**Kick-off: five-finger robotic hand, right-hand version**

Makers of humanoids and light arms want an end effector that can use tools and handles made for people. We will sell this five-finger dexterous hand through our robotics dealers, 1,000 a year. It is a premium product: function comes first, but cost still counts wherever a part repeats.

**What it must do**
- Press with 10 N at each fingertip and 15 N at the thumb tip.
- Carry a 5 kg bucket on the hooked fingers.
- Close a finger fully, unloaded, in under 1 s.
- Swing the thumb through at least 65°, so that it meets the fingertips and the side of the index finger.
- Keep its grip when the supply is cut.
- Report position and force for every drive.
- Bring each tip back to the same place within 0.3 mm.

**Limits**
- Length from arm face to longest fingertip, hand open: 240 mm at most.
- Palm width without the thumb: 95 mm at most.
- Mass: 540 g.
- Supply: 24 V, 48 W at most.
- Indoor, dry use.

**What it fits**
- The arm ends in the spigot that our other hands use: 38 mm in diameter, 8 mm long, with four M3 holes evenly spaced round it, 3.7 mm from its shoulder. There is no room for anything of ours inside the arm.
- The arm's cable brings supply and RS485 together in one five-pin GX12 plug.

**Service**
- A dealer must be able to change any one digit, with its drive, using hand tools and leaving the other digits in place.

**Our shop**
We are a small precision workshop and assemble by hand. Our milling machines have three axes. At this volume tooling must stay simple, and it pays only where a part repeats or would take long to cut.

# The design

## Two loads that size the hand

The fingertip force sizes the drives. On the longest finger, 10 N acts about 74 mm from the knuckle. If the outer joint is coupled to the knuckle, that drive must also bend the outer joint against the same load.

The bucket sizes the skeleton. With the hand level and 50 N at the middle joints, 157 mm from the wrist joint face, the moment is 50 × 0.157 = 7.9 N m.

## Six drives for twelve joints

The arm offers no room, so tendons from forearm motors are out. One drive per joint would need twelve. A drive with motor, screw and electronics comes to about 32 g, so twelve take about 385 g of the 540 g. I use six: one per finger and two for the thumb. Links move the other six joints.

A worm at each knuckle would be compact. But 1.15 N m on a 12 mm wheel is 190 N at the tooth. With module 0.5 and a 5 mm face, that is about 220 MPa at the root (190 / (5 × 0.5 × 0.35)), too much for a small bronze wheel. A push rod puts a similar force on a 2.5 mm steel pin instead.

Four servos, each 12 mm wide, lie side by side behind the knuckles. The fingers fan out, yet the servos' rear eyes are still 15 mm apart. The palm is 82 mm wide.

## A screw that pushes and locks

Each finger has a crank 7.4 mm from its knuckle. Over 85° the rod moves 10 mm, and its lever never falls below 5.4 mm. On the open finger the outer joint turns 0.97 times as fast as the knuckle, so the tip load asks for 10 × (74 + 0.97 × 42) = 1,150 N mm. Over 5.5 mm that is 210 N, or about 215 N with the return spring.

A 10 mm coreless motor gives 2.2 mN m per ampere. Through an 18:1 gearhead at 85%, 2 A makes 68 N mm. An M3 x 0.5 screw needs about 0.25 N mm per newton, so the peak thrust is 270 N. At the continuous 0.9 A it is 119 N. Full tip force is therefore a short effort, after which the screw holds. Its lead slope is 0.06 against 0.115 of thread friction, so it cannot run back and no brake is needed.

The screw turns at 1,917 rpm and moves the rod 16 mm/s. An F3-8M thrust bearing with a static rating of 930 N takes the push. The gearhead's tang floats in a slot, so no thrust reaches the gears. The screw is hardened 420 stainless in a phosphor bronze nut.

## Making the outer joint follow

A crossed link runs from the palm side of the knuckle bracket to the back of the end segment. At 10 N it carries 10 × 42 / 3.91 = 107 N on the open finger and 10 × 42 / 3.39 = 124 N on the closed one. It is hollowed to pass the spring, leaving 2.2 x 2 mm there. Compression and bending together give about 100 MPa at most, little for hard 301 stainless, which yields above 900 MPa. A tendon would pull only one way.

Torsion springs open the finger joints and the thumb, as the grip's load does. Pins, threads and bearings therefore stay on one flank, which is what repeatability depends on.

## A thumb that carries its own drive

If the bend servo sat in the palm, its rod would have to cross the swing axis through 75° of motion. I put it inside the thumb's base, where only its lead crosses. It pushes the middle segment. Two side links tie that segment back to the swing bracket, so base and middle joint bend together, and another link takes the end joint along. The swing servo lies across the heel of the palm.

With 15 N on the open thumb the side links share 15 × 98 / 7.65 = 190 N. I estimate 225 to 345 N at the bend servo over its travel. Its 40:1 gearhead gives 480 N at 2 A.

The carrier, the thumb's backbone, is 7075-T6. I estimate 150 MPa in its neck and 170 MPa over the base bush. Swing bracket and yoke are 7075-T6 too.

## Palm, wrist and wiring

A milled 6061-T6 frame, 4 mm thick, carries everything. It thickens to 11 mm at the foot, where four M3 screws hold it to the turned wrist base. Under the bucket they prise over 5.5 mm: 7,900 / 5.5 / 4 = 360 N each, while a countersunk M3 of class 8.8 breaks at about 3,200 N. Ribs carry the moment past the plug window. They are weakest at the board screws' holes: 50 × 130 / 85 = 76 MPa, where 6061-T6 yields at about 275 MPa.

The wrist bore is 38.03 mm and 9 mm deep, with four radial holes for the arm's screws.

Each servo's rear eye stands on a 1 mm diaphragm with a strain gauge, so the gauge feels the rod's thrust. A wiper on the nut reads its position, and a driver board lies on the housing. Four wires run from each servo to the main board, which converts 24 V to 8 V and speaks RS485. The fingers themselves carry no wires. The thumb's lead runs in braid, loops past the swing axis and goes through a grommet.

## What a thousand a year pays for

- **First finger segments and thumb middle segment:** A380 die castings. Their deep, narrow pockets would be slow to mill; a slide from each end forms them. Pin holes are reamed in line afterwards.
- **End segments:** moulded PA6-GF30, with NBR tips moulded over them.
- **Covers and lids:** PC-ABS with draft, the large covers 1.5 mm thick, in two-plate moulds.
- **Brackets, clevises, housings and frame:** milled. Their shapes are open to the cutter, and their bores and seats would need machining after casting too.
- **Links:** laser-cut, then reamed.
- **Screws, nuts, bushes and special pins:** turned. Plain pins are bought, as are gearmotors, thrust bearings, gauges, position tracks and the GX12 socket.

## Assembly and service

The servos are built first, then each finger complete with its servo. Swing servo, main board and palm cover go on the frame. The thumb follows; its crank screw is driven through the open wrist. Then come the fingers, wrist shell, wrist base and back cover.

The hand comes off the arm first, since the wrist shell's lower screws have their heads in the bore. With the back cover and wrist shell off, a finger and its servo leave by one plug and four screws. For the thumb, the wrist base comes off too. The index servo covers the yoke's screws and the slot for the thumb's plug: unplugged and freed of its two clevis screws, it tips up as the index finger is bent. With the thumb out, the palm cover comes off and frees the swing servo.

## Check against the brief

- **10 N and 15 N at the tips:** the motors reach both, above their continuous rating. To be tested, above all the 6.5 mm gearheads: they are specified for 140 N mm, and a supplier must prove that.
- **5 kg bucket:** shared evenly, it puts 12.5 × 32 / 5.4 = 74 N on each rod. Cast segments and pins are still to be tested.
- **Closing in 1 s:** met, about 0.65 s unloaded.
- **Thumb swing of 65°:** met, 75°.
- **Thumb to fingertips:** missed, except for the index finger. At full swing the thumb still stands 22.5 − 6.7 = 15.8 mm beside the middle finger, and their half widths add up to under 14 mm. The ring and little fingers are farther off still. The swing axis must move or lean toward the little finger, far enough for the thumb to meet all four tips. In the side pinch the thumb clears the palm by only about 0.6 mm, which leaves little for tolerances: they have to be added up, and the palm's hollow enlarged if they come to more.
- **Grip without power:** met while thread friction stays above about 0.06.
- **Position and force reports:** met, with a sensor for each on every drive.
- **Return within 0.3 mm:** to be tested. On the open finger it means 0.3 × 5.5 / 115 = 0.014 mm at the nut; the track's supplier must confirm that it repeats so closely.
- **Length:** met, 137 + 32 + 48.8 = 217.8 mm.
- **Palm width:** met, 82 mm.
- **Mass:** missed. I expect about 565 g with wires, 25 g over; the servos alone are 194 g. Pockets in the frame and wrist base must take out 25 / 2.7 = 9.3 cm³ of aluminium; that costs milling time, and the strength of both under the bucket has to be worked out again. The model below doesn't have these pockets yet, and the hand can't be released without them, nor before one is weighed: 565 g is an estimate, and the pockets leave nothing to spare.
- **24 V, 48 W:** met. The main board holds the 8 V side under 5 A, or 40 W, which leaves 8 W for the converter's losses.
- **Arm and plug:** met. The 38.03 mm bore is 9 mm deep for the 8 mm spigot, its holes lie at 3.7 mm, and the socket is a five-pin GX12.
- **Indoor, dry use:** met. The joints are open, so the hand must not get wet or dusty.
- **Changing one digit:** met. For the thumb, the index finger stays on its knuckle, bent 70° with its servo tipped up. The servo's clevis then reaches only about 87 × cos 70° = 30 mm behind the knuckle, while the plug's slot begins 48 mm behind it and the yoke's screws lie farther back still.
- **Cost:** not costed. Parts, tooling and hours have to be priced before release.

There is no overload clutch. That saves mass and room, but a blow to a digit goes straight into its screw and pins. This stays open: I have to work out what blow they survive, and ask the buyer whether that is enough.

design.py (build123d, millimetres) builds the pieces and their assembly, and ends with product, the parts list, where each made piece names the folder of its shop programs. Its other words: bodies: what moves as one, the first standing still; joins: how the copies of a body hold; joints: a tree, each at 0 in the pose drawn; loops: pins that close a linkage; couples: gears, screws, belts and cables; springs: their two ends; order: each copy with the way it comes from, and how far; show: about six seconds of the product at work; stands: false if it is held, hung or bolted down; mounted: what a wall, door or bench holds; part_of: the larger machine; carries: the load of its use; yearly: how many are made in a year; spec: the ratings, loads, sizes and flows of such a product; drives: what moves each axis; tools: tool points with their payload; harnesses: wires and cables with their ends, holds and runs, cut to length. Part 1 of 3:

FILE: design.py
"""Five-finger right hand: six linear servos move twelve joints through pinned links.

The back of the hand faces -y. Each digit has a frame of its own: x along its pins, y toward its pad, z along the bone.
"""
import math
from bisect import bisect
from functools import cache
from itertools import accumulate
from types import SimpleNamespace

from build123d import *


# ---------------------------------------------------------------- pins and bushes
PIN, DOWEL, PLAY, FIT = 2.5, 2, 0.03, 0.05  # an eye that runs on a pin is reamed PLAY over it, a seat is FIT over what it locates
PIN_SEAT, PIN_SLIP = PIN - 0.02, PIN + 0.02  # for a pressed pin, and for one that is pushed in; the locating dowels are grooved, and hold in a hole of their own size
BUSH_D, BUSH_TIGHT, BUSH_L, FLANGE_D, LEAD_IN = 3.5, 0.03, 2.5, 5.3, 0.3  # plain bushes and pins are pressed flush: the flat ram stops on the face round them
# A bush closes as it is pressed into metal, so its bore is sized last: reamed to PIN + PLAY after pressing, the two of a pair in line.
EAR_R, EYE_R, EYE_W, EYE_SLOT, LINK_SLOT = 3.4, 2.2, 3, 3.2, 2.4
TAPPED = (3.6, 4.6)  # thread and drilled depth of a blind M1.6 hole
DRAFT = math.tan(math.radians(1))
CLEAR = {1.6: 1.8, 2: 2.2, 2.5: 2.7, 3: 3.4}

# ---------------------------------------------------------------- wrist
WRIST_D, WRIST_H, RADIAL_Z = 52, 7, 3.7
CUFF, DISH_BLEND = ((6, 26.4), (12, 28.5)), 3  # z and radius of the bevel on the covers' lower edge; the blend round the socket's dish
ARM_BORE, ARM_DEPTH, WRIST_TOP, SPIGOT_D = 38.03, 9, 12, 51
RADIAL_D, RADIAL_HEAD, RADIAL_SINK = 3.5, 6, 2.5
FOOT_SCREWS = [(x, 3.5) for x in (-11.1, -3.7, 3.7, 11.1)]
TAB_X, TAB_Y, TAB_T = 7, 14, 3.4
TAB_SCREWS = [(x, y) for y in (-TAB_Y, TAB_Y) for x in (-TAB_X, TAB_X)]
SOCKET_Z, SOCKET_Y, SOCKET_D, SOCKET_FLATS = 24.6, -21.5, 12, 11  # GX12 aviation socket, M12 x 1 with two flats
SOCKET_WALL, WASHER_D, WASHER_T, WAVE_T = 2.5, 17, 0.5, 0.3  # the boss behind the socket, its plain washer and its wave washer
SOCKET_PINS = [(2.5 * math.sin(math.radians(a)), -2.5 * math.cos(math.radians(a))) for a in range(0, 360, 72)]

# ---------------------------------------------------------------- palm
SEAM_Y, SEAM_Z = 1, 52
WALL, PAD_T = 1.5, 1.1
# Rows: z, x0, x1, back, palm, widest line, fullness of back and palm (2 is round), depth of the knuckle valleys.
PALM = tuple((z, x0, x1, y0, y1, SEAM_Y, *rest) for z, x0, x1, y0, y1, *rest in [
    (4, -26.9, 26.9, -26.9, 26.9, 2, 2, 0), (16, -28, 28, -28, 28, 2, 2, 0), (24, -27.3, 27.3, -27.2, 27.4, 2, 2, 0),
    (32, -26.2, 26.3, -25, 26.4, 2.1, 2.05, 0), (39, -26, 26.9, -22.4, 25.4, 2.25, 2.15, 0), (44, -29.2, 30.4, -20.7, 24.8, 2.45, 2.3, 0),
    (49, -33.4, 34.2, -19.8, 24.2, 2.7, 2.8, 0), (55, -36, 37.7, -19.2, 23.6, 3, 3.8, 0), (63, -37.4, 39.1, -19, 23.2, 3.2, 4.4, 0),
    (73, -38, 39.9, -19, 22.4, 3.4, 4.1, 0), (84, -38.4, 40.7, -19, 18.6, 3.6, 3.3, 0), (95, -38.7, 41.6, -19, 14.6, 3.8, 2.8, 0),
    (106, -38.9, 42.4, -19, 13.6, 4, 2.7, 0), (117, -39, 43, -19, 13.4, 4, 2.7, 0), (123, -39, 43, -18, 13.2, 3.4, 2.7, 0.8),
    (128, -38.6, 42.7, -15.4, 12.8, 2.7, 2.7, 2.4), (134, -37.6, 42, -10.6, 12.4, 2.2, 2.7, 3)])
VALLEYS = (-16.5, 2.8, 22)
KNUCKLE_EDGE = [(-46, 122), (-37, 128.6), (-26.3, 131.7), (-16.5, 130.2), (-6.8, 131.8), (2.8, 130.2), (12.3, 131.6), (22, 129.6), (31, 130.6), (40, 127.6), (49, 121)]
PALM_EDGE = [(-46, 128.2), (-6, 129), (14, 128.6), (49, 126.2)]
FINS = [(-36.4, 132), (-16.4, 134), (2.9, 134.4), (22.4, 133.4), (40.7, 130)]  # x, top
SCOOP = [(-60, 53), (-11, 53, 4), (-11, 93, 17), (-60, 110)]  # hollow in which the thumb swings; its upper edge rises to clear the side pinch
SCOOP_Y = 6.8
# Openings in the scoop, each with the y that it reaches: for the yoke, for the lead and its plug, for the swing servo, and for the crank screw's driver
WINDOWS = [((-32.8, -11.8, 55.2, 82.9, 1), 8), ((-29, -12, 79, 90, 3), 7.9), ((-14, -8.5, 54.9, 72.6, 1), 20), ((-21.4, -17.6, 50.4, 57, 1), 15.2)]
PAD = [(-8, 56, 3), (34, 57, 8), (40, 124.5, 2), (2, 127.5, 150), (-36.5, 126.8, 2), (-36.5, 109.5, 2), (-8, 96.5, 19)]
COVER_SCREWS, COVER_BOSS = [(-35.2, 117), (39.4, 116.3), (-34.3, 72.6), (36.3, 76)], 2.5
PALM_SCREWS = [(-16.2, 110), (20.1, 110)]
FRAME_Y, FRAME_T, SEAT, FOOT_Y, FOOT_TOP = SEAM_Y, 4, 0.8, 9, 20
FRAME_FRONT = FRAME_Y + FRAME_T
GROMMET, GROMMET_D, GROMMET_BORE = (-15.6, 86), 5, 2.8
LUG_SCREWS = [(-31.4, 59.8), (32.4, 59.8)]  # hold the wrist shell's upper edge, under the back cover
FRAME = [(-21, WRIST_TOP), (21, WRIST_TOP), (21, 41, 6), (35, 55, 6), (36.9, 66, 20), (38.9, 88, 20), (40.75, 115, 20), (40.75, 124.5, 2), (13, 126.4, 20), (-6, 126.9, 20),
         (-36.7, 125.8, 2), (-36.7, 110, 20), (-36.3, 84, 20), (-35.7, 68, 20), (-33.9, 55, 6), (-21, 42, 6)]  # 0.4 inside the palm cover
FRAME_WINDOWS = [(-15, 15, FOOT_TOP, 47, 2.2), (-28.5, GROMMET[0] + GROMMET_D / 2, GROMMET[1] - GROMMET_D / 2, GROMMET[1] + GROMMET_D / 2, 2.45)]  # for the plugs; the slot passes the thumb's JST PH, 9.8 x 4.5
BOARD_Y, BOARD_T = -2, 1.2
BOARD = (-23, 23, 12.6, 48.6)
BOARD_SCREWS = [(s * x, z) for x, z in ((18.6, 16), (18, 39)) for s in (-1, 1)]
SERVO_SOCKETS, SUPPLY_SOCKET = [(16.8, 45.8), (5.6, 45.8), (-5.6, 45.8), (-16.8, 45.8), (-9.4, 39.2), (7.5, 34)], (-6, 33.4)  # JST PH
GAP_PAD, GAP_PAD_T, GAP_PAD_BED = (-9, 11, 13, 19.8), 0.4, 15  # leads the converter's heat into the frame's foot; it is squeezed from 0.5

# ---------------------------------------------------------------- fingers, in the order of their bus addresses: knuckle x and z, fan angle
FINGERS = {"little": (32.3, 135.3, 6), "ring": (12.6, 136.6, 3), "middle": (-6.7, 137, 0), "index": (-26, 136.3, -2)}
END_SIZES = {"short": (38.2, 16.6), "medium": (45.7, 19.3), "long": (48.8, 20.3)}  # middle joint to tip, length of the black cap
MIDDLE_JOINT, KNUCKLE_RANGE = (2.5, 32), 85
CRANK, LINK_ROOT, LINK_END = (-5.5, -4.9), (4.4, -3.2), (-3.3, -4)
LINK_T, LINK_R, LINK_HOLLOW, BRACKET_W, TONGUE_W, SIDE_GAP = 2, 2, (3.35, 3.95, 3.17), 8.6, 8, 0.15
FIRST_SPOT_FACES, SPOT_D = [((0, 0), 7), (CRANK, 6), (MIDDLE_JOINT, 6)], 3.2  # place and half length of each pin
SOLE_W, SOLE_Z, SOLE_TOP, BRACKET_SLOT_Z = 14, (-16.2, -10.2), -3, -5.8  # the knuckle bracket's foot
BRACKET_SCREWS, BRACKET_DOWEL = [(x, sum(SOLE_Z) / 2) for x in (4.8, -4.8)], (0, sum(SOLE_Z) / 2)
SLEEVE_T, TIP_T = 0.9, 1.2
ARBOR_D, SPRING_ROOM, SPRING_EDGE, TUNNEL_Y = 4, 2.7, (0.4, -6.6), 4.3  # the joint spring's bush, half its pocket, and the edge that its long leg bears on


def digit(rows, back, palm):
    """Rows of a symmetric limb from z, half width, back, pad side and widest line; a sixth number is that row's own fullness of the back."""
    return tuple((z, -half, half, y0, y1, mid, *(own or [back]), palm, 0) for z, half, y0, y1, mid, *own in rows)


FIRST = digit([(-9, 7, -9.4, 7, 0), (0, 7.2, -9.4, 7.5, 0), (10, 7.6, -8.9, 7.7, 0.5), (20, 7.4, -7.9, 7.1, 1, 2.9), (29, 6.9, -7.3, 6.8, 1.5, 3.6), (38, 6.4, -6.8, 6.8, 2, 3.6)], 2.7, 3.4)


def end_rows(length):
    return digit([(-8, 6.4, -9.2, 4.2, -0.5), (0, 6.4, -9.1, 4.3, -0.5), (0.28 * length, 6.1, -7, 5.6, 0), (0.52 * length, 5.9, -4.7, 6.2, 1.2), (length - 14, 5.6, -2, 8.4, 3.3),
                  (length - 7, 5.2, 0.6, 9.4, 5), (length - 2.6, 4.5, 2.9, 9.1, 6), (length - 0.7, 3.2, 4.5, 8.1, 6.3), (length, 1.2, 5.8, 7, 6.4)], 2.9, 2.4)


def cushion_rows(length):
    """The swell of the pad between the middle joint and the cap."""
    return digit([(7.6, 5.4, -2.4, 4.5, 1), (0.28 * length, 6.3, -2.4, 6.1, 1), (0.4 * length, 6.5, -2.4, 6.8, 1.2), (0.48 * length, 6.1, -2, 6.5, 1.5), (0.55 * length, 5.1, -1.4, 5.6, 1.8)], 2.4, 2.4)


# ---------------------------------------------------------------- thumb; places are (y, z) from the joint before
SWING_AXIS, SWING_ANGLE, SWING_RANGE = (-22.5, 17.5, 65.5), 20, (-5, 70)
BASE_PIN, BASE_L, BASE_LEAN, BASE_RANGE = (-14, 0), 56, 26, (-20, 15)
END_JOINT, PUSH_PIN = (-4.9, 22.7), (-6.3, -3.2)
SIDE_LINK_ROOT, END_LINK_ROOT, END_LINK_END = (8.2, 4.2), (1.6, 4), (-5.3, -5)
SWING_CRANK, SWING_EYE, BEND_EYE, SPRING_STUD = (3, 4.4), (33.6, 13.3), (-5.9, 0.4), (0, -9.5)
HUB_H, HUB_D, HUB_TOP, STUD_Z, LUG_T, YOKE_W, YOKE_T = 14, 8, 13.8, 1, 2.5, 10, 4
CARRIER_W, ARM_W, CHEEK_GAP, SIDE_LINK_T, FLANGES = 12, 6.6, 15, 1.2, {"Middle": 1.4, "Base": 2.6}
YOKE_SCREWS, ACCESS_D, YOKE_RELIEF = [(0, 1), (0, 11)], 2.7, (1, 2.6)
YOKE_Z, YOKE_SOLE, YOKE_FLOOR = (-HUB_H / 2 - 0.1 - LUG_T, HUB_TOP + 0.1 + LUG_T), FRAME_FRONT - SEAT - SWING_AXIS[1], FRAME_FRONT + YOKE_T - SWING_AXIS[1]
CRANK_SLOT, CARRIER_SLOTS = 6.2, (5, BASE_L - 0.5)
CRANK_SHANK, CRANK_SEAT, CRANK_STUD, CRANK_RELIEF, KEY_SOCKET = 11.3, 1.3, 2.6, (1.5, 0.8), (1.3, 1.5)  # the swing crank's shoulder screw, whose shank lies in both ears
LINK_X, LINK_PIN_D, LINK_PIN_L = CARRIER_W / 2 + SIDE_GAP, 3.2, 19.4  # shoulders, journal and length of the side links' pin
FORK_CUT, FORK_D, FORK_W = [(16.2, 2), (16.2, 5.4)], 40, ARM_W + 0.2  # the way of the saw that opens the carrier's fork
PIVOT_LENGTHS, CARRIER_HEAD, SHELL_HEAD = {"Base": 19.4, "Middle": 17.4, "End": 14.4}, 9.2, 7.6
MIDDLE_SPOT_FACES = [(place, PIVOT_LENGTHS[name] / 2) for place, name in (((0, 0), "Middle"), (PUSH_PIN, "Middle"), (END_JOINT, "End"))]
CHEEK_CORNER, END_FORK_W = (4.5, 6.1), TONGUE_W + 0.4  # the middle segment's notch for the covers' rim at full bend, and its end fork at the ledge
THUMB_WALL = 1.2
PIVOT_PAD, PIVOT_PAD_X = [(-1.4, 0, 2.2), (-5.8, 1.6, 2.4), (*PUSH_PIN, 2.4)], 9.7  # the raised flat round the middle segment's two screws
TIP_FLATS = [(8.3, -10), (7.6, 4, 80), (6.75, 17.5, 30), (4.9, 30)]  # half width along the thumb tip's flat sides
SKIRT, SKIRT_W = [(-21, -8.4), (-5, -10.2, 20), (6, -3), (6, -20), (-21, -20)], 17.7  # the middle segment steps in where it slides under the covers
BALL, BALL_H = [(16, 4.5), (5, 4.5), (-4.6, 36.5, 9), (4, 45.6, 3), (16, 45.6)], 0.4  # the raised ball of the thumb, on its palm side
THUMB_BASE = digit([(-7.5, 6.2, -7, 1, -3), (-6.4, 9.7, -9.6, 7, -3), (-3.5, 11, -12.2, 12.6, -3), (1, 11, -14.1, 13, -3), (9, 11, -15.3, 13.4, -3), (28, 11, -17.2, 12.8, -4),
                    (42, 11, -18.8, 11.8, -5), (50, 11, -19.5, 10.8, -5), (56, 11, -19.5, 10, -5), (62, 11, -18.5, 9.4, -5), (68, 11, -15.6, 9, -5)], 3.8, 2.5)
THUMB_MIDDLE = digit([(-18, 9.1, -15.4, 8.2, -4), (-13, 9.25, -15.9, 8.2, -4), (-7, 9.4, -16.6, 8.2, -4), (0, 9.5, -17.7, 7.8, -4), (6, 9.5, -16.9, 5.8, -4.5),
                      (14, 9.1, -16.8, 3.2, -5), (22, 8.4, -15.9, 1.2, -5), (28, 8, -15, 0.6, -5)], 3.2, 3.2)
THUMB_END = digit([(-9, 7.8, -11, 5, -1), (2, 7.8, -10.9, 5.4, -1), (10, 7.5, -7.7, 7.1, 0), (16.5, 7, -4.6, 8.2, 1.5), (21, 6.3, -2.6, 7.8, 2.3), (24.5, 5, -1.2, 5.9, 2.3),
                   (26.2, 3.3, 0.1, 4.2, 2.1), (26.8, 1.2, 1.4, 2.8, 2.1)], 3, 2.6)
CARRIER_SCREW, SHELL_SCREWS = (6.5, 49), [(-16.8, 45.6), (-10.5, -0.8)]
COVER_CUT = [(30, 3.7), (6.7, 3.7), (6.4, -2.8, 2), (1.6, -5.6), (2.6, -7.6), (-0.6, -11.6, 6), (-6.2, -14.9, 6), (-11.9, -12.9, 6), (-15.7, -7.7, 6), (-17.2, -1.5), (-30, -1.5)]

# ---------------------------------------------------------------- linear servo, along z from its rear eye, board toward -y
SERVO_W, SERVO_REAR, SERVO_Y, FINGER_EYES = 12, 5, -6, 72
MOTOR_D, MOTOR_REAR, GEARHEAD_L, SHOULDER_T, SHOULDER_BORE = 10, 5.3, 6.5, 1, 4
BEARING_D, BEARING_W, RACE_T, BEARING_BORE, GUIDE_BORE = 8, 3.5, 1, 8.03, 9  # F3-8M thrust ball bearing
SCREW_D, LEAD, JOURNAL_D, COLLAR_D, COLLAR_T, SCREW_BUSH_T = 3, 0.5, 3.01, 5, 0.8, 1
SCREW_RELIEF = (2.3, 0.8)  # the thread runs out into this groove, so the nut is free right back to the bush
END_FLOAT = 0.1  # the screw bush lies on a step. Step and collar are each cut in one chucking to 0.02, the bearing is 0.05 under at most: 0.06 to 0.19
TANG_D, TANG_W, TANG_L = 2.8, 1, 1.8
NUT_D, NUT_FLATS, NUT_L, NUT_THREAD, ROD_D, ROD_BORE, NOSE_T = 8.6, 6.1, 2.2, 10, 4.5, 3.15, 1.5
SERVO_SCREWS, SERVO_SCREW_L = [(4.5, 4.5), (-4.5, -4.5)], 4
ROD_END_D, LONG_END, EYE_TIP, EYE_DOME, EYE_FLATS = 5, 5.3, 2.4, 2.2, 3.3
STUD_D, STUD_PITCH, STUD_L, STUD_RELIEF = 3.5, 0.35, 4, (3, 1.2)
TUBE_D, TUBE_EYE, TUBE_FLOOR, TUBE_TAPPED, SPIGOT_L, RUN_OUT = 5.95, 11.5, 9.4, 5.8, 5, 1  # the thumb's rod ends are tubes, screwed over the nut's spigot against its flange
HEAD_FLATS, HEAD_BACK, NOSE_BORES = 5, 2.1, {"finger": ROD_D + FIT, "thumb": TUBE_D + FIT}
FLANGE_T, CUP_Z, CUP_D, DIAPHRAGM_Z, DIAPHRAGM_D, REAR_EYE_W, REAR_EYE_R, EYE_BEVEL = 1, 2.6, 9.6, 3.6, 8, 4, 2.5, 1.4
DRIVER_W, DRIVER_T, DRIVER_Z, DRIVER_L, FILM_T, LEAD_Z, LID_H, LID_T = 9.4, 0.8, 9.6, 38.7, 0.1, 17, 3.5, 1.1
LEAD_D, BRAID_D, CLAMP_Z = 2.3, 2.8, (1.5, 4.5)  # the lead, bare and in its braid, and the finger lid's clamp
NECK_D, NECK_Y, FERRULE_D, FERRULE_L = 4.8, (-10.5, -13.5), 5.5, 2.6  # the thumb lid's slit neck and its ferrule
TAB_NOTCH, TAIL_T, TAIL_LAP, TAIL_X = (6, 1.2), 0.2, 1.6, 2.25
TRACK_W, TRACK_L, TRACK_T, TRACK_BED, WIPER_D, WIPER_Y, WIPER_SLOT = 4, 14, 0.3, (5, 0.5, 16), 1.5, -2.8, 3
CLEVIS_W, CLEVIS_TOP, CLEVIS_Z, CLEVIS_FLOOR, CLEVIS_BEVEL, CLEVIS_DOWEL = 10, -2.6, (-2.3, 2.1), 2.9, 1.5, (0, 0)
# Height of the pin over the sole, thickness and corners (x, z, radius) of half the foot, and its screw.
CLEVIS_SIZES = {"finger": (FRAME_Y + SEAT - SERVO_Y, 3, [(CLEVIS_W / 2, -10, 2), (CLEVIS_W / 2, CLEVIS_Z[1])], (2.5, -5)),
                "swing": (SWING_EYE[1] - FRAME_FRONT, 2, [(CLEVIS_W / 2, CLEVIS_Z[0]), (11, 1, 2), (11, 7, 2)], (8.6, 2.7))}


def stations(can, travel, rod, screw):
    """Where each part of a servo begins, from the length of its motor, its nut's travel, and the lengths of rod and thread."""
    shoulder = MOTOR_REAR + can + GEARHEAD_L
    collar = shoulder + SHOULDER_T + BEARING_W
    nut = collar + COLLAR_T + END_FLOAT + SCREW_BUSH_T
    front = nut + NUT_L + travel
    return SimpleNamespace(gearhead=MOTOR_REAR + can, shoulder=shoulder, bearing=shoulder + SHOULDER_T, collar=collar, nut=nut, front=front, nose=front + NOSE_T, rod=nut + rod, tip=nut + screw)


# Over the joints' ranges a finger's nut goes from 0.7 to 10.7, the bend's from 0.75 to 6.2, the swing's from 0.7 to 7.2. Squaring an eye takes 0.25 off these at most.
SERVO = {"finger": stations(25, 11.2, 22.8, 18.5), "thumb": stations(20, 7.8, NUT_L + SPIGOT_L, 11.5)}
DRIVER_Y, DRIVER_SHIFT = -SERVO_W / 2 - FILM_T, {kind: z.front - SERVO["thumb"].front for kind, z in SERVO.items()}  # board and lid keep to the servo's front


# ================================================================ sculpted bodies and outlines
def section(z, x0, x1, y0, y1, mid, back, palm, dip, spans, lean):
    """A rounded outline at height z, in two halves that lean in from the widest line."""
    x, half, edges = (x0 + x1) / 2, (x1 - x0) / 2, []
    for high, n, count in ((y1 - mid, palm, spans[1]), (y0 - mid, back, spans[0])):
        p, q = n * max(1, half / abs(high)) ** 1.4, n * max(1, abs(high) / half) ** 1.4
        turns = [math.pi * (k / 400 - math.sin(k * math.pi / 100) / (4 * math.pi)) for k in range(401)]
        rise = [abs(math.sin(t)) ** (2 / q) if 0 < k < 400 else 0 for k, t in enumerate(turns)]
        fine = [(x + (half - lean * abs(high) * r) * math.copysign(round(abs(math.cos(t)), 12) ** (2 / p), math.cos(t)), mid + high * r) for t, r in zip(turns, rise)]
        run = [0, *accumulate(map(math.dist, fine, fine[1:]))]
        points = [fine[0]]
        for k in range(1, count):
            i = bisect(run, run[-1] * k / count) - 1
            part = (run[-1] * k / count - run[i]) / (run[i + 1] - run[i])
            u, v = (a + (b - a) * part for a, b in zip(fine[i], fine[i + 1]))
            points.append((u, v + (high < 0) * dip * sum(math.exp(-((u - at) / 4) ** 2) for at in VALLEYS)))
        ways = [Vector(-lean * abs(high), way * high).normalized() * (run[-1] / count) for way in (1, -1)]
        edges.append(Edge.make_spline([Vector(u, v, z) for u, v in (*points, fine[-1])], ways, parameters=list(range(count + 1)), scale=False))
    return Wire(edges)


def even(rows, count):
    """Rows at even steps on smooth curves that never overshoot the given ones."""
    steps = [math.hypot(b[0] - a[0], max(abs(v - u) for u, v in zip(a[1:5], b[1:5]))) for a, b in zip(rows, rows[1:])]
    rates = [[(v - u) / h for u, v in zip(a, b)] for a, b, h in zip(rows, rows[1:], steps)]
    slopes = [rates[0], *([2 * p * q / (p + q) if p * q > 0 else 0 for p, q in zip(a, b)] for a, b in zip(rates, rates[1:])), rates[-1]]
    out = []
    for i in range(count):
        s, k = i * sum(steps) / (count - 1), 0
        while k < len(steps) - 1 and s > steps[k]:
            s, k = s - steps[k], k + 1
        t, h = s / steps[k], steps[k]
        out.append([(1 + 2 * t) * (1 - t) ** 2 * a + t * (1 - t) ** 2 * h * p + t * t * (3 - 2 * t) * b + t * t * (t - 1) * h * q
                    for a, b, p, q in zip(rows[k], rows[k + 1], slopes[k], slopes[k + 1])])
    return out


@cache
def body(rows, inset=0, closed=0, count=14, spans=(12, 12), lean=0):
    """A smooth solid through rows, inset under their skin; closed is -1 or 1 where the lower or upper end is a dome."""
    if inset and closed:
        end, far = (rows[-1][0], rows[0][0])[::closed]
        rows = [(r[0] - closed * inset * max(0, 1 - abs(r[0] - end) / 8) - closed * (r[0] == far), r[1] + inset, r[2] - inset, r[3] + inset, r[4] - inset, *r[5:])
                for r in rows if min(r[2], r[4] - r[5], r[5] - r[3]) > inset + 0.9]
    rows = even(rows, count)
    if inset and not closed:
        near = [(rows[max(k - 1, 0)], rows[min(k + 1, count - 1)]) for k in range(count)]
        rows = [(r[0], *(r[i] + inset * math.hypot(1, (b[i] - a[i]) / (b[0] - a[0])) * (1 if i % 2 else -1) for i in range(1, 5)), *r[5:]) for r, (a, b) in zip(rows, near)]
    return Solid.make_loft([section(*r, spans, lean) for r in rows])


def palm(inset=0):
    return body(PALM, inset, 0, 30, (36, 26), 1.5 * DRAFT)


def front(y=0):
    """The plane at y as seen from the back of the hand; it extrudes toward the back."""
    return Plane.XZ.offset(-y)


def side(x=0):
    return Plane.YZ.offset(x)


def level(z=0):
    return Plane.XY.offset(z)


def outline(plane, corners):
    """A polygon; a third number rounds that corner."""
    with BuildSketch(plane) as sketch:
        turn = sum(a[0] * b[1] - a[1] * b[0] for a, b in zip(corners, [*corners[1:], corners[0]]))
        Polygon(*[c[:2] for c in corners][::1 if turn > 0 else -1], align=None)
        for u, v, radius in (c for c in corners if len(c) > 2):
            fillet(sketch.vertices().sort_by_distance((u, v))[0], radius)
    return sketch.sketch


def belt(plane, wheels):
    """The outline that runs anticlockwise round circles (u, v, radius): 0 is a corner, a negative radius a hollow."""
    spans = []
    for (u0, v0, r0), (u1, v1, r1) in zip(wheels, [*wheels[1:], wheels[0]]):
        a = math.atan2(v1 - v0, u1 - u0) - math.acos((r0 - r1) / math.hypot(u1 - u0, v1 - v0))
        out = Vector(math.cos(a), math.sin(a))
        spans.append((Vector(u0, v0) + out * r0, Vector(u1, v1) + out * r1))
    with BuildSketch(plane) as sketch:
        with BuildLine():
            for (a, b), (c, _) in zip(spans, [*spans[1:], spans[0]]):
                Line(a, b)
                if (c - b).length > 1e-6:
                    TangentArc(b, c, tangent=b - a)
        make_face()
    return sketch.sketch


def box(u0, u1, v0, v1, radius=0):
    return [(u, v, radius) if radius else (u, v) for u, v in ((u0, v0), (u1, v0), (u1, v1), (u0, v1))]


def discs(plane, places, d):
    with BuildSketch(plane) as sketch:
        with Locations(*places):
            Circle(d / 2)
    return sketch.sketch


def lathe(profile, mode=Mode.ADD):
    """Turns (diameter, z) points about z."""
    revolve(outline(Plane.XZ, [(d / 2, *rest) for d, *rest in profile]), Axis.Z, mode=mode)


def cross_holes(places, d, width=0, plane=Plane.YZ, ends=(1, -1)):
    """Pin holes; in a piece of the given width their ends have a lead-in."""
    extrude(discs(plane, places, d), 15, both=True, mode=Mode.SUBTRACT)
    if width:
        add([lead_in(plane, place, d, end * width / 2) for place in places for end in ends], mode=Mode.SUBTRACT)


def lead_in(plane, place, d, at):
    return post(*(plane.from_local_coords((*place, at + math.copysign(1, at) * z)) for z in (-LEAD_IN - 0.1, 0.1)), d - 0.2, 1)


def post(a, b, d, taper=DRAFT):
    """A drafted boss or core pin, d across at a and widening toward b."""
    way = Vector(b) - Vector(a)
    return Solid.make_cone(d / 2, d / 2 + taper * way.length, way.length, Plane(a, z_dir=way))


def core(half, y0, y1, z0, z1, radius=0.5, flare=0, draft=2, ramp=None):
    """A drafted pocket from its floor at z0 to its mouth at z1. A ramp (dy, dz) fills the corner between floor and back wall."""
    def ring(z, inset=0):
        grow = draft * DRAFT * abs(z - z0)
        return outline(level(z), box(-half - grow, half + grow, y0 - grow + inset, y1 + grow + flare * (z - z0) / (z1 - z0), radius))

    with BuildPart() as pocket:
        loft([*([ring(z0, ramp[0]), ring(z0 + ramp[1])] if ramp else [ring(z0)]), ring(z1)], ruled=True)
    return pocket.part


def plus(a, b):
    return tuple(u + v for u, v in zip(a, b))


def turned(place, angle):
    c, s = math.cos(math.radians(angle)), math.sin(math.radians(angle))
    return (place[0] * c - place[1] * s, place[0] * s + place[1] * c)


def on_base(place):
    """A place given from the thumb's middle joint, in the frame of the leaning base."""
    return (*plus((0, BASE_L), turned(place, -BASE_LEAN)), *place[2:])


def point(frame, y=0, z=0, x=0):
    return (frame * Pos(x, y, z)).position


def way(frame, x=0, y=0, z=0):
    return (point(frame, y, z, x) - frame.position).normalized()


def aimed(frame, a, b):
    """A frame at a in a digit's plane, with z toward b."""
    return frame * Pos(0, *a) * Rot(-math.degrees(math.atan2(b[0] - a[0], b[1] - a[1])), 0, 0)


# ================================================================ skeleton
KNUCKLES = [Pos(x, 0, z) * Rot(0, fan, 0) for x, z, fan in FINGERS.values()]
MIDDLES = [k * Pos(0, *MIDDLE_JOINT) for k in KNUCKLES]
FINGER_EYE = (SERVO_Y, CRANK[1] - FINGER_EYES)
YOKE = Pos(*SWING_AXIS)
SWING = YOKE * Rot(0, 0, -90 - SWING_ANGLE)
BASE = SWING * Pos(0, *BASE_PIN) * Rot(BASE_LEAN, 0, 0)
THUMB = BASE * Pos(0, 0, BASE_L) * Rot(-BASE_LEAN, 0, 0)
THUMB_TIP = THUMB * Pos(0, *END_JOINT)
LINK_PIVOT = plus(BASE_PIN, SIDE_LINK_ROOT)
PUSH_PIVOT = plus(plus(BASE_PIN, turned((0, BASE_L), BASE_LEAN)), PUSH_PIN)
ROD_EYES = [*(point(k, *CRANK) for k in KNUCKLES), point(THUMB, *PUSH_PIN), point(SWING, SWING_CRANK[1], 0, SWING_CRANK[0])]
SWING_REAR = Vector(*SWING_EYE, SWING_AXIS[2])
# Frames of the servos' eyes, and of their cases: the swing servo's case is turned a quarter on its flexure.
EYES = [*(aimed(k, FINGER_EYE, CRANK) for k in KNUCKLES), aimed(BASE, BEND_EYE, on_base(PUSH_PIN)) * Rot(0, 0, 180),
        Plane(SWING_REAR, x_dir=(0, 0, -1), z_dir=ROD_EYES[5] - SWING_REAR).location]
SERVOS = [*EYES[:5], EYES[5] * Rot(0, 0, 90)]
KINDS = 4 * ["finger"] + 2 * ["thumb"]
EYE_Z = {"finger": SERVO["finger"].rod + LONG_END, "thumb": SERVO["thumb"].nut + NUT_L + TUBE_EYE}
RODS_OUT = [(eye - s.position).length - EYE_Z[kind] for kind, s, eye in zip(KINDS, SERVOS, ROD_EYES)]
CLEVISES = [*(k * Pos(0, *FINGER_EYE) for k in KNUCKLES), Plane(SWING_REAR, x_dir=(0, 0, -1), z_dir=(-1, 0, 0)).location]
CRANK_ACCESS = turned(SWING_CRANK, -90 - SWING_ANGLE)
END_LINK_PIVOT = plus(END_JOINT, END_LINK_END)
SERVO_SECTION = box(-SERVO_W / 2, SERVO_W / 2, -SERVO_W / 2, SERVO_W / 2, 0.5)


def torsion(wire, radius, turns, preload, *legs):
    """A close-wound spring. Each leg is the place and radius of what it bears on, and its length; the first leaves the coil clockwise."""
    angles = [math.degrees(math.atan2(v, u) + hand * math.acos((radius + wire / 2 + r) / math.hypot(u, v))) for ((u, v), r, _), hand in zip(legs, (1, -1))]
    wrap, pitch, lengths = 360 * turns + (angles[1] - angles[0]) % 360, wire + 0.01, [leg[2] for leg in legs]
    return SimpleNamespace(wire=wire, radius=radius, wrap=wrap, pitch=pitch, height=wrap / 360 * pitch + wire, preload=preload, lengths=lengths, roots=[turned((radius, 0), a) for a in angles],
                           tips=[turned((radius, -hand * length), a) for a, length, hand in zip(angles, lengths, (1, -1))])


# Every spring opens its joint, as the grip's load does, so that pins, thread and thrust bearing always lie on the same flank.
SPRING_BED = (-3.08, 5.6)
SPRINGS = {"joint": torsion(0.55, 2.8, 8, 76, (SPRING_BED, 0, 5), (SPRING_EDGE, 0, 7)),
           "bend": torsion(0.7, 3.8, 3, 71, (BEND_EYE, PIN / 2, 4.4), (turned(SIDE_LINK_ROOT, -BASE_LEAN), (BUSH_D + BUSH_TIGHT) / 2, 9)),
           "swing": torsion(0.9, 5.5, 6, 88, (turned(SPRING_STUD, -90 - SWING_ANGLE), DOWEL / 2, 7.6), ((YOKE_W / 2, YOKE_FLOOR), 0, 9.8))}


# ================================================================ wrist and palm
def make_wrist_base():
    with BuildPart() as base:
        lathe([(0, ARM_DEPTH), (ARM_BORE, ARM_DEPTH), (ARM_BORE, 0.5), (ARM_BORE + 1, 0), (WRIST_D - 0.6, 0), (WRIST_D, 0.3), (WRIST_D, WRIST_H), (SPIGOT_D, WRIST_H),
               (SPIGOT_D, WRIST_TOP - 0.5), (SPIGOT_D - 1, WRIST_TOP), (0, WRIST_TOP)])
        with PolarLocations(WRIST_D / 2, 4), Locations(Pos(0, 0, RADIAL_Z) * Rot(0, 90, 0)):
            Cylinder(RADIAL_D / 2, 18, mode=Mode.SUBTRACT)
            Cylinder(RADIAL_HEAD / 2, 2 * RADIAL_SINK, mode=Mode.SUBTRACT)
        for d, places in ((3, FOOT_SCREWS), (2, TAB_SCREWS)):
            with Locations(*[Pos(x, y, ARM_DEPTH) * Rot(180, 0, 0) for x, y in places]):
                add(sunk_hole(d), mode=Mode.SUBTRACT)
    return base.part


@cache
def sunk_hole(d):
    """The hole for an ISO 10642 screw, down from z = 0."""
    with BuildPart() as hole:
        lathe([(0, 1), (2.24 * d + 2, 1), (CLEAR[d], (CLEAR[d] - 2.24 * d) / 2), (CLEAR[d], -5), (0, -5)])
    return hole.part


def on_frame(frames, places):
    """Where places (x, z) of brackets lie on the frame plate."""
    return [(point(frame, 0, z, x).X, point(frame, 0, z, x).Z, *rest) for frame in frames for x, z, *rest in places]


def seat(frame, half, z0, z1, radius):
    return on_frame([frame], box(-half, half, z0, z1, radius))


def frame_pockets():
    """Seats that locate and clock brackets and clevises on the back, and the yoke on the palm side."""
    (half, heel, _), (_, toe) = CLEVIS_SIZES["finger"][2]
    return ([*(seat(knuckle, SOLE_W / 2 + FIT, SOLE_Z[0] - 1.7, -7, 1.6) for knuckle in KNUCKLES), *(seat(clevis, half + FIT, heel, toe + 1.7, 1.6) for clevis in CLEVISES[:4])],
            [seat(YOKE, YOKE_W / 2 + FIT, YOKE_Z[0] + YOKE_RELIEF[1] - 1.7, YOKE_Z[1] + 3, 1.6)])


def clevis_screws(kind):
    x, z = CLEVIS_SIZES[kind][3]
    return [(x, z), (-x, z)]


def frame_holes():
    """Places and diameter of each kind of hole through the plate."""
    return {"bracket screws": (on_frame(KNUCKLES, BRACKET_SCREWS), 2.5), "clevis screws": (on_frame(CLEVISES[:4], clevis_screws("finger")) + on_frame(CLEVISES[4:], clevis_screws("swing")), 2.5),
            "board screws": (BOARD_SCREWS, 2), "cover screws": (COVER_SCREWS + LUG_SCREWS, 1.6), "yoke screws": (on_frame([YOKE], YOKE_SCREWS), CLEAR[2.5]),
            "dowels": (on_frame(KNUCKLES, [BRACKET_DOWEL]) + on_frame(CLEVISES[4:], [CLEVIS_DOWEL]), DOWEL + PLAY), "palm screws": (PALM_SCREWS, CLEAR[2])}


def make_frame():
    with BuildPart() as frame:
        extrude(outline(front(FRAME_FRONT), FRAME), FRAME_T)
        # Foot, and two ribs that carry the wrist moment past the window.
        extrude(outline(front(FRAME_Y), box(-21, 21, WRIST_TOP, FOOT_TOP)), FRAME_Y - BOARD_Y)
        extrude(outline(front(FOOT_Y), [(-21, WRIST_TOP), (21, WRIST_TOP), (21, 50, 2), (15, 50, 2), (15, FOOT_TOP, 2.2), (-15, FOOT_TOP, 2.2), (-15, 50, 2), (-21, 50, 2)]), FOOT_Y - FRAME_FRONT)
        extrude(discs(front(FRAME_Y), BOARD_SCREWS, 4.6), FRAME_Y - BOARD_Y)
        extrude(outline(front(BOARD_Y + GAP_PAD_T), box(-GAP_PAD_BED, GAP_PAD_BED, WRIST_TOP, FOOT_TOP)), GAP_PAD_T, mode=Mode.SUBTRACT)
        for window in FRAME_WINDOWS:
            extrude(outline(front(), box(*window)), 12, both=True, mode=Mode.SUBTRACT)
        for pockets, y in zip(frame_pockets(), (FRAME_Y + SEAT, FRAME_FRONT)):
            for corners in pockets:
                extrude(outline(front(y), corners), SEAT, mode=Mode.SUBTRACT)
        for places, d in frame_holes().values():
            extrude(discs(front(), places, d), 12, both=True, mode=Mode.SUBTRACT)
        with Locations(*[from_back(place, FRAME_Y) for place in on_frame([YOKE], YOKE_SCREWS)]):
            add(sunk_hole(2.5), mode=Mode.SUBTRACT)
        extrude(discs(level(WRIST_TOP), FOOT_SCREWS, 3), FOOT_TOP - WRIST_TOP + 4, mode=Mode.SUBTRACT)
    return frame.part


def wrist_tabs(toward):
    """Two lugs that lie on the wrist base and take its screws."""
    with BuildPart() as tabs:
        for x in (-TAB_X, TAB_X):
            loft([outline(front(toward * (TAB_Y - 3)), box(x - 3, x + 3, WRIST_TOP + 0.2, WRIST_TOP + TAB_T)), outline(front(toward * 28), box(x - 3.4, x + 3.4, WRIST_TOP, WRIST_TOP + TAB_T + 0.2))], ruled=True)
        add(palm(WALL / 2), mode=Mode.INTERSECT)
        add(socket_dish(WALL / 2), mode=Mode.SUBTRACT)
    return tabs.part


def cuff_bevel():
    (z0, _), (z1, _) = CUFF
    with BuildPart() as bevel:
        extrude(discs(level(z0), [(0, 0)], 64), z1 - z0)
        add(body(tuple((z, -r, r, -r, r, SEAM_Y, 2, 2, 0) for z, r in CUFF), count=2, lean=1.5 * DRAFT), mode=Mode.SUBTRACT)
    return bevel.part


def socket_dish(grow=0):
    with BuildPart() as dish:
        for y, wide, high in ((SOCKET_Y + grow, 8.4 + grow / 2, 8.2 + grow), (SOCKET_Y - 8, 17.5 + 1.6 * grow, 11.6 + grow)):
            with BuildSketch(front(y)), Locations((0, SOCKET_Z)):
                Ellipse(wide, high)
        loft(ruled=True)
    return dish.part


def make_wrist_shell(drilled=True):
    with BuildPart() as room:
        add(palm(WALL))
        add(socket_dish(WALL), mode=Mode.SUBTRACT)
        add(post((0, SOCKET_Y + SOCKET_WALL, SOCKET_Z), (0, SOCKET_Y, SOCKET_Z), WASHER_D + 0.4), mode=Mode.SUBTRACT)
        for x, _ in LUG_SCREWS:  # ribs that carry the lugs
            x0, x1 = sorted((x - math.copysign(1.8, x), x + math.copysign(9, x)))
            loft([outline(front(SEAM_Y + 1), box(x0, x1, SEAM_Z - 1.2, SEAM_Z + 1)), outline(front(-21), box(x0 - 0.3, x1 + 0.3, SEAM_Z - 1.5, SEAM_Z + 1))], ruled=True, mode=Mode.SUBTRACT)
    with BuildPart() as shell:
        add(palm())
        add(socket_dish(), mode=Mode.SUBTRACT)
        fillet([edge for edge in shell.edges(Select.NEW) if edge.length > 8 and edge.center().Y < SOCKET_Y - 0.5], DISH_BLEND)
        add(cuff_bevel(), mode=Mode.SUBTRACT)
        extrude(outline(side(), [(SEAM_Y - 0.05, WRIST_H), (-32, WRIST_H + 0.3), (-32, SEAM_Z - 0.3), (SEAM_Y - 0.05, SEAM_Z)]), 50, both=True, mode=Mode.INTERSECT)
        add(room.part, mode=Mode.SUBTRACT)
        add(wrist_tabs(-1))
        for x, z in LUG_SCREWS:
            extrude(belt(front(FRAME_Y), [(x - 1.7, SEAM_Z - 1, 0), (x + 1.7, SEAM_Z - 1, 0), (x, z, 2)]), WALL)
        cross_holes(LUG_SCREWS, CLEAR[1.6], plane=front())
        extrude(from_back((0, SOCKET_Z), 0) * double_d(0, SOCKET_D + 0.2, SOCKET_FLATS + 0.1), 30, mode=Mode.SUBTRACT)  # its flats stop the socket turning
        if drilled:
            extrude(discs(level(WRIST_TOP - 1), TAB_SCREWS[:2], 3), TAB_T + 2, mode=Mode.SUBTRACT)
    return shell.part


def cover_wells():
    return [post((x, SEAM_Y - 2.5, z), (x, -22, z), 3.3, 0.6 * DRAFT) for x, z in COVER_SCREWS]


def make_back_cover():
    with BuildPart() as room:
        add(palm(WALL))
        for x, z in COVER_SCREWS:  # screw bosses, joined to the side walls
            x0, x1 = sorted((x - math.copysign(COVER_BOSS, x), x + math.copysign(9, x)))
            loft([outline(front(SEAM_Y + 1), box(x0, x1, z - 2.7, z + 2.7, 2.6)), outline(front(-21), box(x0 - 0.4, x1 + 0.4, z - 3.1, z + 3.1, 3))], ruled=True, mode=Mode.SUBTRACT)
    with BuildPart() as cover:
        add(palm())
        with BuildSketch(front(SEAM_Y - 0.02)):
            with BuildLine():
                Spline(*KNUCKLE_EDGE)
                Polyline(KNUCKLE_EDGE[-1], (49, SEAM_Z + 0.1), (-46, SEAM_Z + 0.1), KNUCKLE_EDGE[0])
            make_face()
        extrude(amount=30, dir=(0, -1, 0), mode=Mode.INTERSECT)
        add(room.part, mode=Mode.SUBTRACT)
        add(cover_wells(), mode=Mode.SUBTRACT)
        extrude(discs(front(SEAM_Y + 1), COVER_SCREWS, CLEAR[1.6]), 5, mode=Mode.SUBTRACT)
    return cover.part


def thumb_scoop(grow=0):
    with BuildPart() as scoop:
        for y, wider, taller in ((SCOOP_Y - grow, grow, 0.6 * grow), (28, grow + 1.5, 1.3 * grow + 13)):
            (x0, z0), (x1, _, r0), (_, z1, r1), (_, z2) = SCOOP
            with BuildSketch(front(y)):
                add(outline(Plane.XY, [(x0, z0 - wider), (x1 + wider, z0 - wider, r0 + wider), (x1 + wider, z1 + taller, r1 + wider), (x0, z2 + taller)]))
        loft(ruled=True)
    return scoop.part


def thumb_window():
    with BuildPart() as window:
        for (x0, x1, z0, z1, radius), top in WINDOWS:
            loft([outline(front(y), box(x0 - g, x1 + g, z0 - g, z1 + g, radius)) for y, g in ((top, 0), (0, top * DRAFT))], ruled=True)
    return window.part


def under_edge(drop, z0):
    return [*((x, z - drop) for x, z in PALM_EDGE), (49, z0), (-46, z0)]


def palm_room(wall):
    with BuildPart() as room:
        add(palm(wall))
        loft([outline(front(-2), under_edge(wall - 0.05, 0)), outline(front(32), under_edge(wall + 0.5, 0))], ruled=True, mode=Mode.INTERSECT)
        add(thumb_scoop(wall), mode=Mode.SUBTRACT)
    return room.part


def make_palm_cover(drilled=True):
    with BuildPart() as cover:
        add(palm())
        loft([outline(front(SEAM_Y + 0.1), under_edge(0, WRIST_H)), outline(front(32), under_edge(0.5, WRIST_H + 0.3))], ruled=True, mode=Mode.INTERSECT)
        for x, top in FINS:  # guards between the knuckles
            reach, left, right = 12 if abs(x) < 30 else 6.5, x - 0.9 * (x < -30), x + 0.9 * (x > 30)  # the outer two slant down to the palm's sides
            with BuildPart() as fin:
                extrude(outline(side(x), [(SEAM_Y + 0.1, 125), (reach, 125), (reach - 1.5, top + 0.2, 3), (SEAM_Y + 0.1, top + 0.2)]), 2, both=True)
                extrude(outline(level(120), [(left - 1.1, 0), (right + 1.1, 0), (right + 0.85, 13), (left - 0.85, 13)]), 20, mode=Mode.INTERSECT)
                extrude(outline(front(), [(left - 1.2, 124), (right + 1.2, 124), (right + 1.15, top - 4), (x + 0.65, top - 0.05, 0.7), (x - 0.65, top - 0.05, 0.7), (left - 1.15, top - 4)]), -14, mode=Mode.INTERSECT)
        add(cuff_bevel(), mode=Mode.SUBTRACT)
        add(thumb_scoop(), mode=Mode.SUBTRACT)
        add(palm_room(WALL), mode=Mode.SUBTRACT)
        add(thumb_window(), mode=Mode.SUBTRACT)
        add(bracket_notches(), mode=Mode.SUBTRACT)
        add(wrist_tabs(1))
        for x, z in PALM_SCREWS:  # bosses for brass inserts
            add(post((x, FRAME_FRONT, z), (x, 12.6, z), 6))
            extrude(discs(front(FRAME_FRONT), [(x, z)], 3), -3, mode=Mode.SUBTRACT)
            add(post((x, 11.8, z), (x, FRAME_FRONT, z), 2.5), mode=Mode.SUBTRACT)
        if drilled:
            extrude(discs(level(WRIST_TOP - 1), TAB_SCREWS[2:], 3), TAB_T + 2, mode=Mode.SUBTRACT)
    return cover.part


def bracket_notches():
    with BuildPart() as notches:
        for knuckle in KNUCKLES:
            extrude(outline(front(3.2), seat(knuckle, BRACKET_W / 2 + 0.5, -13, -5, 0.5)), 4)
    return notches.part


def make_palm_pad():
    with BuildPart() as pad:
        add(palm(-PAD_T))
        extrude(outline(front(4), PAD), -30, mode=Mode.INTERSECT)
        add(palm(), mode=Mode.SUBTRACT)
    return pad.part


def make_grommet():
    """It is threaded on the thumb's lead before the plug, and grips it."""
    with BuildPart() as grommet:
        rim, top = GROMMET_D + 1.6, FRAME_T + 0.7
        lathe([(GROMMET_BORE, -0.7), (rim, -0.7, 0.4), (rim, 0), (GROMMET_D, 0), (GROMMET_D, FRAME_T), (rim, FRAME_T), (rim, top, 0.4), (GROMMET_BORE, top)])
    return grommet.part


def make_gap_pad():
    with BuildPart() as pad:
        extrude(outline(level(), box(*GAP_PAD)), -GAP_PAD_T)
    return pad.part


def make_main_board():
    with BuildPart() as board:
        extrude(outline(level(), box(*BOARD)), BOARD_T)
        extrude(discs(level(), BOARD_SCREWS, CLEAR[2]), BOARD_T, mode=Mode.SUBTRACT)
    return board.part


# ================================================================ fingers
def make_knuckle_bracket():
    """A dowel takes the rod's thrust; the two screws beside the rod are reached from the back."""
    sole = FRAME_Y + SEAT
    with BuildPart() as bracket:
        extrude(belt(side(), [(0, 0, 3.2), (-2.7, -5, 0), (SOLE_TOP, SOLE_Z[1], 0), (SOLE_TOP, SOLE_Z[0], 0), (sole, SOLE_Z[0], 0), (sole + 3.2, -8.7, -3.2), (*LINK_ROOT, EYE_R)]), BRACKET_W / 2, both=True)
        extrude(outline(side(), box(SOLE_TOP, sole, *SOLE_Z)), SOLE_W / 2, both=True)
        extrude(outline(side(), box(-9, 9, BRACKET_SLOT_Z, 9)), LINK_SLOT / 2, both=True, mode=Mode.SUBTRACT)
        cross_holes([(0, 0)], BUSH_D, BRACKET_W)
        cross_holes([LINK_ROOT], PIN_SEAT, BRACKET_W)
        cross_holes(BRACKET_SCREWS, CLEAR[2.5], plane=front())
        cross_holes([BRACKET_DOWEL], DOWEL, plane=front())
    return bracket.part

@cache
def sleeve_zone():
    """Where the first segment wears rubber: a slanted band, less the oval window on its back."""
    with BuildPart() as zone:
        extrude(outline(side(), [(-11, -3.6), (-8.5, -1.7, 4), (-5.4, 4.6, 6), (10, 8.8), (10, 23.8), (-1, 25, 4), (-4.6, 29, 4), (-11, 30.3)]), 10, both=True)
        extrude(outline(front(-2), [(-5.2, 2.6, 5.6), (5.2, 2.6, 5.6), (6.7, 13.5, 32), (4.2, 25.8, 2.8), (-4.2, 25.8, 2.8), (-6.7, 13.5, 32)]), 10, mode=Mode.SUBTRACT)
    return zone.part


def spot_faces(faces, d):
    add([post((s * x, *place), (s * 12, *place), d, 2 * DRAFT) for place, x in faces for s in (1, -1)], mode=Mode.SUBTRACT)


def first_outside():
    with BuildPart() as recess:
        add(sleeve_zone())
        add(body(FIRST, SLEEVE_T), mode=Mode.SUBTRACT)
    with BuildPart() as segment:
        add(body(FIRST))
        extrude(belt(side(), [(*CRANK, 2.7), (0, 0, 4.2), (9, 5, 0), (9, 24.8, 0), (5.5, 28.9, -0.3), (*MIDDLE_JOINT, 3.7), (-1.6, 31.9, -0.3), (-5.9, 30.1, 1.3), (-11, 25, 0), (-11, -4.9, 0)]), 10, both=True, taper=1, mode=Mode.INTERSECT)
        add(recess.part, mode=Mode.SUBTRACT)
        spot_faces(FIRST_SPOT_FACES, SPOT_D)
        add([lead_in(side(), place, PIN_SEAT, x) for place, x in FIRST_SPOT_FACES], mode=Mode.SUBTRACT)  # cast in; they centre the drill too
    return segment.part


def first_pockets():
    """From below: knuckle fork, room for the rod end, link tunnel. From above: the middle fork, the notch whose edge takes the spring's leg, and the link's slot.
    The ramps keep the wall under the sleeve at 1 mm or more."""
    (edge, floor), half = plus(MIDDLE_JOINT, SPRING_EDGE), TONGUE_W / 2 + 0.1
    return ([core(BRACKET_W / 2 + 0.1, -3.25, 12, 6.6, -9), core(EYE_SLOT / 2, -8.1, 0, -2.2, -9, ramp=(1.4, -1.4)), core(2.2, -2.5, 3.3, floor - 2, -9, 1, flare=3.8)],
            [core(half, -4.9, TUNNEL_Y + 0.3, floor, 38, 0.4, ramp=(1.8, 5)), core(half + 0.07, 0, 12, 26.3, 38), core(SPRING_ROOM, edge + 0.05, TUNNEL_Y - 0.1, floor - 2, 38, 0.2),
             core(LINK_SLOT / 2, -3.8, 3.2, floor - 5, 38, 0.2)])


def make_first_segment():
    with BuildPart() as segment:
        add(first_outside())
        for pocket in sum(first_pockets(), []):
            add(pocket, mode=Mode.SUBTRACT)
        cross_holes([place for place, _ in FIRST_SPOT_FACES], PIN_SEAT)
    return segment.part


def make_sleeve():
    with BuildPart() as sleeve:
        add(body(FIRST))
        add(sleeve_zone(), mode=Mode.INTERSECT)
        add(body(FIRST, SLEEVE_T), mode=Mode.SUBTRACT)
    return sleeve.part


@cache
def tip_zone(size):
    """Where the end segment wears rubber: the cap, and the pad that runs down from it."""
    length, cap = END_SIZES[size]
    with BuildPart() as zone:
        extrude(outline(side(), [(30, 5.6), (-0.4, 7, 4), (-1.6, length - cap - 9.6, 8), (0.4, length - cap - 0.6, 4.5), (-30, length - cap + 3), (-30, 70), (30, 70)]), 30, both=True)
    return zone.part


def end_outside(size):
    rows = end_rows(END_SIZES[size][0])
    with BuildPart() as recess:
        add(tip_zone(size))
        add(body(rows, TIP_T, 1, 20), mode=Mode.SUBTRACT)
    with BuildPart() as segment:
        add(body(rows, count=24))
        extrude(belt(side(), [(-12, 6.4, 0), (-7.2, 2.7, 2), (-4.3, 0.7, 0.2), (0, 0, -4), (3, 3.4, 0.3), (12, 12.4, 0), (12, 60, 0), (-12, 60, 0)]), 10, both=True, mode=Mode.INTERSECT)
        add(recess.part, mode=Mode.SUBTRACT)
        extrude(belt(side(), [(*LINK_END, EYE_R), (0, 0, EAR_R), (2.2, 5, 0), (-6.4, 5, 0)]), TONGUE_W / 2, both=True)
    return segment.part


def groove(half, floor):
    """A drafted groove from the pad side, with its floor through (y, z) points."""
    (_, z0), (_, z1) = floor[0], floor[-1]
    with BuildPart() as blade:
        extrude(outline(side(), [*floor, (16, z1 + 0.3), (16, z0 - 0.3)]), 5, both=True)
        extrude(outline(level(-12), [(0.15 - half, -10), (half - 0.15, -10), (half + 0.25, 17), (-half - 0.25, 17)]), 70, mode=Mode.INTERSECT)
    return blade.part


def spring_pocket():
    """The spring's short leg lies on its floor."""
    return groove(SPRING_ROOM, [(1.7, -9), (SPRING_BED[0], -1), SPRING_BED])


def end_grooves(size):
    """The link's slot, the spring's pocket, and the coring that the pad's rubber fills."""
    length = END_SIZES[size][0]
    return [groove(1.3, [(-6.9, -9), (-6.9, 2.6)]), spring_pocket(), groove(2, [(-5.4, 7.6), (-1.6, 0.52 * length), (3.6, length - 8)])]


def tongue_holes(link_end):
    """The bush goes in from +x, through the spring, until its shoulder meets the far ear."""
    cross_holes([(0, 0)], BUSH_D)
    extrude(discs(side(), [(0, 0)], ARBOR_D), TONGUE_W, mode=Mode.SUBTRACT)
    add(lead_in(side(), (0, 0), ARBOR_D, TONGUE_W / 2), mode=Mode.SUBTRACT)
    cross_holes([link_end], PIN_SEAT, TONGUE_W, ends=[1])


def make_end_segment(size):
    with BuildPart() as segment:
        add(end_outside(size))
        add(end_grooves(size), mode=Mode.SUBTRACT)
        tongue_holes(LINK_END)
    return segment.part


def tip_outside(size):
    with BuildPart() as tip:
        add([body(end_rows(END_SIZES[size][0]), count=24), body(cushion_rows(END_SIZES[size][0]))])
        add(tip_zone(size) + end_grooves(size)[-1], mode=Mode.INTERSECT)
    return tip.part


def make_fingertip(size):
    """Moulded over the segment: a skin, and a rib that backs the pad."""
    with BuildPart() as bone:
        add(body(end_rows(END_SIZES[size][0]), TIP_T, 1, 20))
        add(end_grooves(size)[-1], mode=Mode.SUBTRACT)
    with BuildPart() as tip:
        add(tip_outside(size))
        add(bone.part, mode=Mode.SUBTRACT)
    return tip.part


def straight_link(length, radius, thickness, holes):
    with BuildPart() as link:
        with BuildSketch() as flat:
            Rectangle(2 * radius - 1.4, length, align=(Align.CENTER, Align.MIN))
            with Locations((0, 0), (0, length)):
                Circle(radius)
            fillet(flat.vertices().filter_by_position(Axis.Y, 1, length - 1), 1.5)
        extrude(amount=thickness)
        for y, d in zip((0, length), holes):
            extrude(discs(level(), [(0, y)], d), thickness, mode=Mode.SUBTRACT)
    return link.part


def make_finger_link():
    """It is hollowed where it passes the spring."""
    length, (aside, short, radius) = math.dist(LINK_ROOT, plus(MIDDLE_JOINT, LINK_END)), LINK_HOLLOW
    with BuildPart() as link:
        extrude(belt(level(), [(0, 0, LINK_R), (aside, length - short, -radius), (0, length, LINK_R)]), LINK_T)
        cross_holes([(0, 0), (0, length)], PIN + PLAY, plane=level())
    return link.part


def spring_legs(kind, hand=1):
    """Root and tip of both legs."""
    s = SPRINGS[kind]
    return [((*root, z), (*tip, z)) for root, tip, z in zip(s.roots, s.tips, (s.wire / 2, s.height - s.wire / 2)[::hand])]


def make_spring(kind, hand=1):  # its close coils are drawn as one ring
    s = SPRINGS[kind]
    with BuildPart() as spring:
        lathe(box(2 * s.radius - s.wire, 2 * s.radius + s.wire, 0, s.height, s.wire / 4))
        for root, tip in spring_legs(kind, hand):
            extrude(discs(Plane(root, z_dir=Vector(tip) - Vector(root)), [(0, 0)], s.wire - 0.01), math.dist(root, tip))
    return spring.part


def make_clevis(kind):
    """The finger's foot is long in the line of thrust, the swing's across it; its seat or its dowel takes the shear."""
    (height, thickness, corners, _), (z0, z1) = CLEVIS_SIZES[kind], CLEVIS_Z
    with BuildPart() as clevis:
        extrude(outline(front(height), [*corners, *((-x, *rest) for x, *rest in corners[::-1])]), thickness)
        extrude(outline(side(), [(height, z0), (height, z1), (CLEVIS_TOP, z1), (CLEVIS_TOP, z0 + CLEVIS_BEVEL), (CLEVIS_TOP + CLEVIS_BEVEL, z0)]), CLEVIS_W / 2, both=True)
        extrude(outline(side(), box(-5, CLEVIS_FLOOR, -5, 5)), REAR_EYE_W / 2 + 0.1, both=True, mode=Mode.SUBTRACT)
        cross_holes([(0, 0)], PIN_SEAT, CLEVIS_W, ends=[1])
        cross_holes(clevis_screws(kind), CLEAR[2.5], plane=front())
        if kind == "swing":
            cross_holes([CLEVIS_DOWEL], DOWEL, plane=front())
    return clevis.part


# ================================================================ thumb
def make_yoke():
    sole, top, (z0, z1) = YOKE_SOLE, YOKE_FLOOR, YOKE_Z
    with BuildPart() as yoke:
        extrude(belt(level(z0), [(0, 0, 3.2), (-YOKE_W / 2, top, 0), (-YOKE_W / 2, sole, 0), (YOKE_W / 2, sole, 0), (YOKE_W / 2, top + 5, 0)]), z1 - z0)
        extrude(outline(level(z0 + LUG_T), box(-9, 9, top, 9)), z1 - z0 - 2 * LUG_T, mode=Mode.SUBTRACT)
        extrude(outline(level(z0), box(-9, 9, sole, sole + YOKE_RELIEF[0])), YOKE_RELIEF[1], mode=Mode.SUBTRACT)  # over the index clevis's screws
        cross_holes([(0, 0)], BUSH_D, z1 - z0, level((z0 + z1) / 2))
        extrude(discs(level(z0), [CRANK_ACCESS], ACCESS_D), LUG_T, mode=Mode.SUBTRACT)  # way in for the crank screw
        extrude(discs(front(top), YOKE_SCREWS, 2.5), 5, mode=Mode.SUBTRACT)
    return yoke.part


def swing_plan():
    """Hub, crank and arm, seen along the swing axis."""
    half = ARM_W / 2
    return belt(level(), [(-half, -19, 0), (half, -19, 0), (half + 3.2, -3.8, -3.2), (0, 0, HUB_D / 2 + 0.2), (*SWING_CRANK, 2.4), (0, 0, HUB_D / 2 + 0.2), (-half - 3.2, -3.8, -3.2)])


def swing_side():
    return belt(side(), [(*BASE_PIN, 3), (-7.6, -6.5, -3.2), (-4.2, -HUB_H / 2, 0), (9, -HUB_H / 2, 0), (9, HUB_H / 2, 0), (*LINK_PIVOT, HUB_H / 2 - LINK_PIVOT[1])])


def make_swing_bracket():
    with BuildPart() as bracket:
        extrude(swing_plan(), 9, both=True)
        extrude(swing_side(), 9, both=True, mode=Mode.INTERSECT)
        extrude(discs(level(), [(0, 0)], HUB_D), HUB_TOP)  # carries the swing spring
        extrude(outline(level(), box(-9, 9, 0, 9)), CRANK_SLOT / 2, both=True, mode=Mode.SUBTRACT)
        cross_holes([(0, 0)], PIN_SEAT, 2 * HUB_TOP, level(), ends=[1])
        extrude(discs(level(CRANK_SLOT / 2 + CRANK_SEAT), [SWING_CRANK], PIN_SLIP), -HUB_H, mode=Mode.SUBTRACT)
        add(lead_in(level(), SWING_CRANK, PIN_SLIP, -HUB_H / 2), mode=Mode.SUBTRACT)
        extrude(discs(level(), [SWING_CRANK], 2), HUB_H / 2, mode=Mode.SUBTRACT)
        cross_holes([SPRING_STUD], DOWEL, plane=level())
        cross_holes([BASE_PIN], PIN_SEAT, ARM_W)
        cross_holes([LINK_PIVOT], LINK_PIN_D + PLAY, ARM_W)
    return bracket.part
